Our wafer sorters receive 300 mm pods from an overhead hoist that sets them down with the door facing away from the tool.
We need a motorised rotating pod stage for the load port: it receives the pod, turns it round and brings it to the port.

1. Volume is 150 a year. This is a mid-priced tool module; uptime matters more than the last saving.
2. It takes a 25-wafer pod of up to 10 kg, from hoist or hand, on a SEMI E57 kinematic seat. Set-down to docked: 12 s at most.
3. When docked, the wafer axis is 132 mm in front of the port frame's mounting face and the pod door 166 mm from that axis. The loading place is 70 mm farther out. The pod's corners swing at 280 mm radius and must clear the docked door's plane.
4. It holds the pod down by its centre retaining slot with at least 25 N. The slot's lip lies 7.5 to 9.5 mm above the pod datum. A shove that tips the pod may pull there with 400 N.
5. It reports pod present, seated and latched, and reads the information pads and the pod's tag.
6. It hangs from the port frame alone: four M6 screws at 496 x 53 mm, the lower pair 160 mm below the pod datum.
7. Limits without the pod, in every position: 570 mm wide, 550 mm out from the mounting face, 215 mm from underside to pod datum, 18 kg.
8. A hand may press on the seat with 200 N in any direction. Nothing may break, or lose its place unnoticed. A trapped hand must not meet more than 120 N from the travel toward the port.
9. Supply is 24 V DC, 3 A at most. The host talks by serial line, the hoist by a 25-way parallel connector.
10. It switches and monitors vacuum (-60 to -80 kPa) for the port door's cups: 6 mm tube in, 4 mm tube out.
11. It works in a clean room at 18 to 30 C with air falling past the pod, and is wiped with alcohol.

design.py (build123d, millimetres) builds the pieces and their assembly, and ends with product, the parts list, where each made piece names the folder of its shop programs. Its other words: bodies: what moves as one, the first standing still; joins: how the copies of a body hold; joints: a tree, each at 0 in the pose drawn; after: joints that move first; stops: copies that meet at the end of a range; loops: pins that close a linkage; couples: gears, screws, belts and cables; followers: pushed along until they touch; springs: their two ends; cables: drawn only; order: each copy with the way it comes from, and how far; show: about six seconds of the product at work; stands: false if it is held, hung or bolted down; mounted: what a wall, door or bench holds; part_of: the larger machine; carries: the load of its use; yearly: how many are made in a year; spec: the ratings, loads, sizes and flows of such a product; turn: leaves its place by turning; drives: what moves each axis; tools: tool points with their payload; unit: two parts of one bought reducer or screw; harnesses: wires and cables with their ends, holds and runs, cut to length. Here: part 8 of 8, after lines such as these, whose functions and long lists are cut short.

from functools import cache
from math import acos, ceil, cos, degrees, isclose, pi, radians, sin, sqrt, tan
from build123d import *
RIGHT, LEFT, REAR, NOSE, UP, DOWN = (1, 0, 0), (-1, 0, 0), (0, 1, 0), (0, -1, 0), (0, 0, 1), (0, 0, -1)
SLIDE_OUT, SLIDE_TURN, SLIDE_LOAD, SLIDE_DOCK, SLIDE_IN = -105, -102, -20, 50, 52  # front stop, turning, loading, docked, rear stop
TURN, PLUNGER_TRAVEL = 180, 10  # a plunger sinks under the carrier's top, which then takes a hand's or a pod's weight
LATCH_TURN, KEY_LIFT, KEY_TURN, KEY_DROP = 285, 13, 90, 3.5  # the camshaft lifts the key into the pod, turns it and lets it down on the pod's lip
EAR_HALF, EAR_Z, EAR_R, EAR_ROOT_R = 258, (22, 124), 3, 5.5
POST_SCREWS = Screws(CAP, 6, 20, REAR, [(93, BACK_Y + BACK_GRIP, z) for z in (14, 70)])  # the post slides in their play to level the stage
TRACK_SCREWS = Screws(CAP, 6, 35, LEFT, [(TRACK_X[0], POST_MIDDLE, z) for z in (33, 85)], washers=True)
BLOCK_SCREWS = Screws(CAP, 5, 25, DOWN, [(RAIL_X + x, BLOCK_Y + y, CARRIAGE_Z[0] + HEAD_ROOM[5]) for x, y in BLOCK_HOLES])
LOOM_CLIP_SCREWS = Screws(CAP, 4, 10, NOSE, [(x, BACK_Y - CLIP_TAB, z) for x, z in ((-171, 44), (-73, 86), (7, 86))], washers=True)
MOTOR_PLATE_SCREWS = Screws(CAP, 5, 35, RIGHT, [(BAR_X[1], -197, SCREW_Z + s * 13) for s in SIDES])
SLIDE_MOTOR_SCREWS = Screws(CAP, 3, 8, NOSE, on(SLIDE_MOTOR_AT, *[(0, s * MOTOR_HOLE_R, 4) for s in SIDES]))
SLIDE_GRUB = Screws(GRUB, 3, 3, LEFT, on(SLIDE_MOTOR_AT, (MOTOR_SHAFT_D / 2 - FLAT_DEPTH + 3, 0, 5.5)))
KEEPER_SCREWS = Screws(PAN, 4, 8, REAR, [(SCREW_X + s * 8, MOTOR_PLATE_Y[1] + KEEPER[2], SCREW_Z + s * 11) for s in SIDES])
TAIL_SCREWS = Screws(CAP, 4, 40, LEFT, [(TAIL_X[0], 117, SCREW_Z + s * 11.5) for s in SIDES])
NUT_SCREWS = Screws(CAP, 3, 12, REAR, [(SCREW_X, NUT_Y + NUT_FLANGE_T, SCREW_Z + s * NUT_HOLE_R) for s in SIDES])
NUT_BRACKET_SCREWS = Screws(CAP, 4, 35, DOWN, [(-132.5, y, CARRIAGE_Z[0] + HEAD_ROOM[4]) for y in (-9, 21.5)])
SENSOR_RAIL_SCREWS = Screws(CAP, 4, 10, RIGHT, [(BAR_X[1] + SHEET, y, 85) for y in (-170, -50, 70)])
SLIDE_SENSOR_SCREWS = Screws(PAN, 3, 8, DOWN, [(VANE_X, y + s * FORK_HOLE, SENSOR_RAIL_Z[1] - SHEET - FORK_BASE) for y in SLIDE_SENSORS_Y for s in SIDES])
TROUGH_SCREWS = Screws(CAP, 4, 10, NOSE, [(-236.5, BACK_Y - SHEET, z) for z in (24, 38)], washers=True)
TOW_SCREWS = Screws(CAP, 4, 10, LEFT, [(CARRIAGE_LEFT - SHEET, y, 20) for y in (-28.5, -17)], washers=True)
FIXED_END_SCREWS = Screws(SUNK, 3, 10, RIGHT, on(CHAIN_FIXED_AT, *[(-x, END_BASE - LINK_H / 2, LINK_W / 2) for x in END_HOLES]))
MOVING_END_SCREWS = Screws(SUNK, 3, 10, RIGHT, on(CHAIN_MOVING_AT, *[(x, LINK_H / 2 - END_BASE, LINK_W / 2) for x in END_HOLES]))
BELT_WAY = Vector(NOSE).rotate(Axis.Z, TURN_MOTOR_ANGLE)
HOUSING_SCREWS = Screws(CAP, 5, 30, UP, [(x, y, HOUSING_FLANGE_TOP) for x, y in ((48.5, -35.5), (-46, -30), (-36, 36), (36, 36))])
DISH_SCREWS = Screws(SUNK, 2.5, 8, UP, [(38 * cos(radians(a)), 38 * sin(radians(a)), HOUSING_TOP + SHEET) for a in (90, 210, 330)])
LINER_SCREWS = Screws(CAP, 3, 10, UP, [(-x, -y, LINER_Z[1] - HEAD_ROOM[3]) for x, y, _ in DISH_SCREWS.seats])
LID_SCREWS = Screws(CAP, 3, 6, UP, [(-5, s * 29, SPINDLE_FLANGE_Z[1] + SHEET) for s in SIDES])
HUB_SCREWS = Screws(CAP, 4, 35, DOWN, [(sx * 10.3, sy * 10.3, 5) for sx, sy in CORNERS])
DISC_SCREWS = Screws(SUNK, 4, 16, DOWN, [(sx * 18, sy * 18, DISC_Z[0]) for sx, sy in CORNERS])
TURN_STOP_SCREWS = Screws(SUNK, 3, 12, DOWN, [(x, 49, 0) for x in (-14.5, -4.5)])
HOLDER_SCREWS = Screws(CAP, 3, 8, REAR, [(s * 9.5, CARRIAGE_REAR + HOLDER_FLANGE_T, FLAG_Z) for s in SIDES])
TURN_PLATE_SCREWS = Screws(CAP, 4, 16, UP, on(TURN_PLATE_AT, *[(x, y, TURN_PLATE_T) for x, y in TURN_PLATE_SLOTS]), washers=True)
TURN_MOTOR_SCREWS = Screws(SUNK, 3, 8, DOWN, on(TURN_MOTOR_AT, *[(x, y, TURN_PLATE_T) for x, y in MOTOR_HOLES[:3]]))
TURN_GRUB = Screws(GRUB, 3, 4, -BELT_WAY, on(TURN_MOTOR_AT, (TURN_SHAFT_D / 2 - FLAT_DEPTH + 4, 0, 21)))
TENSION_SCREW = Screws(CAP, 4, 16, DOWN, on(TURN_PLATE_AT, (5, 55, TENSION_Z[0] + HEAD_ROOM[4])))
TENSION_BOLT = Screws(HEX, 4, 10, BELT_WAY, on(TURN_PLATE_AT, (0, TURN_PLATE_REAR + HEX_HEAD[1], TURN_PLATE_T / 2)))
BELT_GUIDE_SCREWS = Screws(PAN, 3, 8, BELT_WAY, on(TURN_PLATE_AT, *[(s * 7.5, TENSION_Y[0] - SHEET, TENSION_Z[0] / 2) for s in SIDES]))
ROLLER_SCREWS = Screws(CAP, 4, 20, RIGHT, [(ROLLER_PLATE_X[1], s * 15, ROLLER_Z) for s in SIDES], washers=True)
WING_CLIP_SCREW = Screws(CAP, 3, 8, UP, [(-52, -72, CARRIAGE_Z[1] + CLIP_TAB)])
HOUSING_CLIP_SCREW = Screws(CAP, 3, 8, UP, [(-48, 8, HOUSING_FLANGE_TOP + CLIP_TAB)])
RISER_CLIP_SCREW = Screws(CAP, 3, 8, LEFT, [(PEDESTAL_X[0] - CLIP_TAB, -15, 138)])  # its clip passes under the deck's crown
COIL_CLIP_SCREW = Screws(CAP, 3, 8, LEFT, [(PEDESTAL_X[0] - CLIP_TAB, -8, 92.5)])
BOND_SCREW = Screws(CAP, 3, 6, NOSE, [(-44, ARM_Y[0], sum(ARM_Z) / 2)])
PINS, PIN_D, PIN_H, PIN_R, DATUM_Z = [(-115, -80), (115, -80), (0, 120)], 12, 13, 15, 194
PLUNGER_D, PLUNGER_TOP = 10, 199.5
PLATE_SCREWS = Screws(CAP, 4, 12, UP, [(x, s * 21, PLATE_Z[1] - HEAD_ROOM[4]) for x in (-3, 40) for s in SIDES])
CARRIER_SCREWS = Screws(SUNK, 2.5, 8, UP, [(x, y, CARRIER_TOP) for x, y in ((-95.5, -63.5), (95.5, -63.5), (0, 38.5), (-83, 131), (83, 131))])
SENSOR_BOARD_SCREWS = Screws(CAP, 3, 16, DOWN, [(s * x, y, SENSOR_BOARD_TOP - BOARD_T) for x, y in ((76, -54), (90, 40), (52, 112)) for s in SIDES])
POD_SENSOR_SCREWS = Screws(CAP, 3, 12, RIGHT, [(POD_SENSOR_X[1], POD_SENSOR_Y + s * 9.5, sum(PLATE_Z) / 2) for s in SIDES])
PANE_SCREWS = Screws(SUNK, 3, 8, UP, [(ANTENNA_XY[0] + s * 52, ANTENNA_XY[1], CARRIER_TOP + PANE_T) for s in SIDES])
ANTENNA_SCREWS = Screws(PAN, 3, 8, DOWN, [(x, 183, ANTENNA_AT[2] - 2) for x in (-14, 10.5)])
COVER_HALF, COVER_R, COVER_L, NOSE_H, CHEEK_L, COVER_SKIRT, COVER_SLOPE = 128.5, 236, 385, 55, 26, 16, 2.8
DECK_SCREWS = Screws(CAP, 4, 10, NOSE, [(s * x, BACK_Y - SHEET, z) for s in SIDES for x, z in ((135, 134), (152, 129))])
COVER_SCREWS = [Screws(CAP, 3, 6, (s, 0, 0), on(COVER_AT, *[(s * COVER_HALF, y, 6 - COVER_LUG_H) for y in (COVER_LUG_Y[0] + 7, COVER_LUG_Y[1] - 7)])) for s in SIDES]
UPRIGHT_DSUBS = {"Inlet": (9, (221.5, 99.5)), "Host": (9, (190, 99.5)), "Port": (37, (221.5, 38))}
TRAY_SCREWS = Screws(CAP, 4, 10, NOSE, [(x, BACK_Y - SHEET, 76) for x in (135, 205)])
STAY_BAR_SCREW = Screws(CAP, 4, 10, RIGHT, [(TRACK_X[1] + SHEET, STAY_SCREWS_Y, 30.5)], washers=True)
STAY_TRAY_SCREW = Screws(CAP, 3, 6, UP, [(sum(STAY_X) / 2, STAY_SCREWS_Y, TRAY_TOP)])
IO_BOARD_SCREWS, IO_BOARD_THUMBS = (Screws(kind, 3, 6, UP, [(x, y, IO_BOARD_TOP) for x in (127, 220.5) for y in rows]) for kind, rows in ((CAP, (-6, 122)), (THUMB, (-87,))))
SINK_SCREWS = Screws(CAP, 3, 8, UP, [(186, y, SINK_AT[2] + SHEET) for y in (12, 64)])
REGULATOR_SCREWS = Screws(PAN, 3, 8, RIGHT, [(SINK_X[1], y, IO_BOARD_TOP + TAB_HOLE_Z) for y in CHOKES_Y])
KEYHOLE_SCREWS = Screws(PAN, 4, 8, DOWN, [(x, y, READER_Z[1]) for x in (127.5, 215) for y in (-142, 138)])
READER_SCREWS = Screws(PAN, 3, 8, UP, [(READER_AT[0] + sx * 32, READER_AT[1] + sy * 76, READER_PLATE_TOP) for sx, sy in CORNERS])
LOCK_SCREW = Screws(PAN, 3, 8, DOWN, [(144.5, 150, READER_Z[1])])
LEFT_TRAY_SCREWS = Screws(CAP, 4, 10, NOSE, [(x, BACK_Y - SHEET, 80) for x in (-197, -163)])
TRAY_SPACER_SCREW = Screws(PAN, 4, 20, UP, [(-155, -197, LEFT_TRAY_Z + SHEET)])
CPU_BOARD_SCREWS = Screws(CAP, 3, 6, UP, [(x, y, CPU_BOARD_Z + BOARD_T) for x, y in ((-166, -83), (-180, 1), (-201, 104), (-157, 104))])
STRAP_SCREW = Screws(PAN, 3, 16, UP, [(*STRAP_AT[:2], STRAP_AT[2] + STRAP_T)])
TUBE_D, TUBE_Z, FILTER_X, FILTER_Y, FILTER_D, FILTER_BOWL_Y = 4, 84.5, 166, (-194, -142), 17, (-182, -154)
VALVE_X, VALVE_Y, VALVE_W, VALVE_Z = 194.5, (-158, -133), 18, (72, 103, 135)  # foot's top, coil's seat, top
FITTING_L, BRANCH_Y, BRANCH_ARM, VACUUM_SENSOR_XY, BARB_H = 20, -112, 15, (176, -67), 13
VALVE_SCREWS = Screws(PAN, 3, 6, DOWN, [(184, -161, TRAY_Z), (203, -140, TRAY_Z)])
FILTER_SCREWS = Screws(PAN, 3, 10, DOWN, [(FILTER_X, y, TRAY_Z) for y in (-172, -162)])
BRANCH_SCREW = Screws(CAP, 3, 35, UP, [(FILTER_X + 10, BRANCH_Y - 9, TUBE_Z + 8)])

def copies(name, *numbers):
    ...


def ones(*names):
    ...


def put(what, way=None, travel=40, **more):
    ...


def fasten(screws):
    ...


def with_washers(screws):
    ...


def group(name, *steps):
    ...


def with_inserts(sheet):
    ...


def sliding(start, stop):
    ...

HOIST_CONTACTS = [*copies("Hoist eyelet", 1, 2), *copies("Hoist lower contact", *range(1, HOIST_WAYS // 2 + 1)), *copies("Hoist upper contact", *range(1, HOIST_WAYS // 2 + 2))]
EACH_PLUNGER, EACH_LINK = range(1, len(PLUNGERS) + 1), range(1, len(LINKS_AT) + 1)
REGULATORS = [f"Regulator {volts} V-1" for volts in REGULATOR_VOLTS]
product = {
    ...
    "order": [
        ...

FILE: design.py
        group("carriage", put("Carriage-1"), put(copies("Dowel 4x16", 3, 4), UP, 12), put(copies("Dowel 6x20", 3, 4), UP, 18),
              group("housing", put("Bearing housing-1"), put(ones("Spindle bearing inner", "Spindle bearing outer"), UP, 45), put(ones("Bearing spacer", "Outer spacer"), UP, 30),
                    put(["Spindle bearing inner-2", "Spindle bearing outer-2"], UP, 20), put("Dowel 3x10-3", DOWN, 10), put("Tension block-1", DOWN, 15), put(TENSION_SCREW.copies, DOWN, 25),
                    put("Belt guide-1", BELT_WAY, 10), fasten(BELT_GUIDE_SCREWS), fasten(TENSION_BOLT)),
              put("@housing", UP, 20), fasten(HOUSING_SCREWS),
              group("roller", put("Roller plate-1"), put("Roller stud-1", RIGHT, 10), put(ones("Roller inner", "Roller outer"), RIGHT, 12), put("Retaining clip-1", UP, 12)),
              put("@roller", RIGHT, 15), *with_washers(ROLLER_SCREWS),
              group("turn motor", put(ones("Turn motor", "Turn gearbox", "Turn motor shaft")), put("Turn motor plate-1", DOWN, 30), fasten(TURN_MOTOR_SCREWS),
                    put("Turn motor pulley-1", DOWN, 25), fasten(TURN_GRUB)),
              put("@turn motor", UP, 25), *with_washers(TURN_PLATE_SCREWS),
              put("Home sensor-1", UP, 30), put("Home sensor nut-1", UP, 25),
              put("Cable dish-1", UP, 10), fasten(DISH_SCREWS), put("Dish liner-1", UP, 25), fasten(LINER_SCREWS), put("@latch", UP, 80),
              group("spindle pulley", put("Spindle pulley-1"), put("Dowel 4x16-7", NOSE, 20)), put("@spindle pulley", DOWN), put(HUB_SCREWS.copies, DOWN, 45),
              put("Turn belt-1", in_place="threaded"),  # endless: slipped on with the motor slid in
              put(copies("Dowel 3x10", 1, 2), DOWN, 12), put("Home ring-1", DOWN, 10), put("Stop disc-1", DOWN, 10), fasten(DISC_SCREWS), put("Turn stop-1", DOWN, 10), fasten(TURN_STOP_SCREWS),
              group("end sensor", put("Sensor holder-1"), put("Home sensor-2", REAR, 30), put("Home sensor nut-2", REAR, 15)),
              put("@end sensor", REAR, 30), fasten(HOLDER_SCREWS), put("Tie mount-10", REAR, 10)),
        group("sensor rail", *with_inserts("Sensor rail-1"), put(copies("Tie mount", 3, 6), RIGHT, 10), put(copies("Slide sensor", 1, 2, 3), DOWN, 10), fasten(SLIDE_SENSOR_SCREWS)),
        put("@sensor rail", RIGHT, 20), fasten(SENSOR_RAIL_SCREWS),
        put("@carriage", DOWN, 220), put(BLOCK_SCREWS.copies, DOWN, 35),
        group("screw", put(ones("Lead screw", "Lead nut")), put("Nut bracket-1", NOSE, 260), fasten(NUT_SCREWS), put("Tail collar-1", REAR, 30),
              put(ones("Tail bearing inner", "Tail bearing outer"), REAR, 25), put("Tail block-1", REAR, 25), put("Tail spacer-1", REAR, 20), put("Washer M5-2", REAR, 10), put("Lock nut M5-2", REAR, 10)),
        put("@screw", LEFT), fasten(TAIL_SCREWS), put(NUT_BRACKET_SCREWS.copies, DOWN),
        group("slide motor", put("Slide motor plate-1"), put(ones("Head bearing inner", "Head bearing outer"), REAR, 10), put(copies("Keeper washer", 1, 2), REAR, 10), fasten(KEEPER_SCREWS),
              put(ones("Slide motor", "Slide gearbox", "Slide motor shaft"), REAR, 30), put(SLIDE_MOTOR_SCREWS.copies, NOSE, 15),
              put("Slide motor pulley-1", NOSE, 20), put(SLIDE_GRUB.copies, LEFT, 15)),
        put("@slide motor", path=[[0, -45, 0], [-60, 0, 0]]), fasten(MOTOR_PLATE_SCREWS),
        put("Pulley key-1", UP, 10), put("Screw pulley-1", NOSE, 30), put("Washer M5-1", NOSE, 15), put("Lock nut M5-1", NOSE, 15),
        put("Slide belt-1", in_place="threaded"),  # endless: slipped on with the motor slid in
        group("roller bar", put("Bar post-1"), put(copies("Dowel 6x20", 1, 2), LEFT, 15), put("Roller bar-1", LEFT, 15), *with_washers(TRACK_SCREWS),
              put(copies("Tie mount", 1, 2), RIGHT, 10)),
        put("@roller bar", RIGHT, 20), put(POST_SCREWS.copies, REAR, 30),
        group("tow bracket", *with_inserts("Tow bracket-1")), put("@tow bracket", LEFT, 10), *with_washers(TOW_SCREWS),
        group("trough", *with_inserts("Chain trough-1")), put("@trough", DOWN), put(TROUGH_SCREWS.washers[0], NOSE, 10), put(TROUGH_SCREWS.copies[0], NOSE, 12), put("Tie mount-7", UP, 10),
        group("chain", put("Chain fixed end-1"), *[put(copy, in_place="opened") for copy in (*copies("Chain link", *EACH_LINK), "Chain moving end-1")]),  # bought snapped together
        put("@chain", NOSE, 140), put(FIXED_END_SCREWS.copies, path=[[22.5, 0, 0], [0, 0, 30]]), put(MOVING_END_SCREWS.copies, RIGHT, 35),
        group("controller board", put("Controller board-1"), put("Strap post-1", UP, 10), put("Cell strap-1", RIGHT, 10), fasten(STRAP_SCREW), put("Nut M3-1", DOWN, 10)),
        group("left tray", *with_inserts("Left tray-1"), put("@controller board", UP, 10), fasten(CPU_BOARD_SCREWS)),
        put("Tray spacer-1", UP, 10), put("@left tray", UP, 80), fasten(LEFT_TRAY_SCREWS), fasten(TRAY_SPACER_SCREW),
        put(copies("Lead bead", 1, 2), UP, 40),  # they come with the loom, threaded on the slide motor's leads
        group("right tray", *with_inserts("Right tray-1"), put(copies("Wire saddle", 1, 2), RIGHT, 10), put(copies("Tie mount", 8, 9), LEFT, 10),
              group("stay", *with_inserts("Tray stay-1")), put("@stay", DOWN, 10), fasten(STAY_TRAY_SCREW)),
        put("@right tray", RIGHT, 180), fasten(TRAY_SCREWS), *with_washers(STAY_BAR_SCREW),
        group("interface board", put("Interface board-1"), put("Vacuum sensor-1", UP, 10), put("Fuse-1", UP, 10), put(copies("Choke", 1, 2), UP, 10), put(REGULATORS, UP, 10),
              *[put(ones(f"{name} body", f"{name} shell"), UP, 10) for name in UPRIGHT_DSUBS],
              put([*ones("Hoist body", "Hoist shell"), *HOIST_CONTACTS], UP, 10)),
        put("@interface board", UP, 20), fasten(IO_BOARD_SCREWS), fasten(IO_BOARD_THUMBS),

        group("heat sink", *with_inserts("Heat sink-1")), put("@heat sink", UP, 30), put(SINK_SCREWS.copies, path=[[0, 0, 40], [-25, 0, 0]]),
        put(copies("Nut M3", 2, 3), UP, 20), fasten(REGULATOR_SCREWS),
        group("valve", put([*ones("Valve foot", "Valve body", "Valve coil", "Valve button"), *copies("Coil screw", 1, 2)]),
              put(ones("Straight fitting", "Release collar"), NOSE, 10), put("Supply elbow-1", REAR, 10)),
        put("@valve", UP, 10), fasten(VALVE_SCREWS), put("Filter holder-1", UP, 10), put(copies("Lock nut M3", 1, 2), LEFT, 15), fasten(FILTER_SCREWS),
        put([*ones("Filter bowl", "Filter element"), *copies("Filter cap", 1, 2), *copies("Filter seal", 1, 2)], UP, 20),
        put("Branch fitting-1", UP, 10), fasten(BRANCH_SCREW),
        group("reader", put([*ones("Tag reader", "Reader window", "Coax socket", "Power socket"), *copies("Reader rivet", 1, 2, 3, 4)]),
              put("Reader plate-1", UP, 10), fasten(READER_SCREWS)),
        put("@reader", DOWN), fasten(KEYHOLE_SCREWS), fasten(LOCK_SCREW), put("Coax plug-1", path=[[-10, 0, 0], [0, 0, -40]]), put(ones("Power plug", "Power plug ring"), REAR, 10),
        # The P-clips are sprung over the looms and come with them; their screws and the earth rings' follow while all is open from above.
        put(copies("Loom clip", 1, 2, 3), NOSE, 20), *with_washers(LOOM_CLIP_SCREWS), put(TROUGH_SCREWS.washers[1], NOSE, 10), put(TROUGH_SCREWS.copies[1], NOSE, 12),
        put("Motor clip-1", UP, 10), put("Cable clip-1", REAR, 60), put("Cable clip-2", LEFT, 15), put("Cable clip-3", UP, 15),
        fasten(WING_CLIP_SCREW), put(HOUSING_CLIP_SCREW.copies, UP, 45), fasten(RISER_CLIP_SCREW), fasten(COIL_CLIP_SCREW), fasten(LID_SCREWS), fasten(BOND_SCREW),
        group("deck", *with_inserts("Rear deck-1")), put("@deck", path=[[0, -2, 0], [0, 0, 60]]), fasten(DECK_SCREWS),
        group("pin plate", put("Pin plate-1"), put(copies("Kinematic pin", 1, 2, 3), UP, 25), put(copies("Pin washer", 1, 2, 3), DOWN, 15),
              put(copies("Pin nut", 1, 2, 3), DOWN, 15), put("Sensor eye-1", UP, 10), put("Eye sensor-1", DOWN, 15),
              put(copies("Plunger", *EACH_PLUNGER), DOWN, 25), put(copies("Plunger spring", *EACH_PLUNGER), DOWN, 20), put(copies("Board spacer", *range(1, 7)), DOWN, 10),
              group("sensor board", put("Sensor board-1"), put(copies("Spring seat", *EACH_PLUNGER), UP, 5)),
              put("@sensor board", DOWN, 15), fasten(SENSOR_BOARD_SCREWS), put("Tie mount-5", DOWN, 10), put("Pod sensor-1", RIGHT, 10), fasten(POD_SENSOR_SCREWS)),
        put("@pin plate", UP, 50), put(PLATE_SCREWS.copies, UP, 20),
        group("carrier cover", put("Carrier cover-1"), put(copies("Carrier rim", 1, 2), DOWN), *with_inserts("Carrier cover-1")[1:],
              put("Antenna pane-1", UP, 10), fasten(PANE_SCREWS), put(ones("Antenna", "Antenna socket"), DOWN, 30), fasten(ANTENNA_SCREWS)),
        put("@carrier cover", UP, 60), fasten(CARRIER_SCREWS),
        group("cover", put("Cover-1"), put("Cover nose-1", NOSE), put(copies("Cover pad", 1, 2), DOWN, 10)),
        put("@cover", Vector(NOSE).rotate(Axis.X, COVER_SLOPE), 380), *[fasten(s) for s in COVER_SCREWS],
    ],
    "show": [
        *sliding(0, SLIDE_LOAD),
        {"move": {f"plunger {n}": DATUM_Z - PLUNGER_TOP for n in EACH_PLUNGER}, "seconds": 0.4},
        {"move": {"latch": LATCH_TURN}, "seconds": 1.8, "steady": True},
        *sliding(SLIDE_LOAD, SLIDE_TURN),
        {"move": {"turn": TURN}, "seconds": 2.9},
        *sliding(SLIDE_TURN, SLIDE_DOCK),
    ],
    "spec": {
        "grams": 15000,
        "size": [2 * EAR_HALF, 488, DATUM_Z + PIN_H],
        "wafer": 300, "volts": 24, "watts": 40, "range_c": [18, 30],
        # From the door cups' port to the valve's seat.
        "flows": [{"of": "vacuum", "bar": -0.8, "in": [FILTER_X + BRANCH_ARM - 2, BRANCH_Y, TUBE_Z], "out": [VALVE_X, VALVE_Y[0] + 6.5, TUBE_Z], "bore": 2}],
        "work": [{"drive": "latch", "by": "motor", "out": "key turn", "travel": KEY_TURN, "rated": 700}],
        # A hand that leans on a pin or shoves the pod, and the turn drive's peak against its stop.
        "loads": [{"on": "Kinematic pin-1", "newtons": 250, "way": DOWN}, {"on": "Kinematic pin-3", "newtons": 250, "way": RIGHT}, {"joint": "turn", "newton_metres": 3.5}],
        "mates": [["Kinematic pin-3", "load port", [0, 0, DATUM_Z], UP]],
    },
}
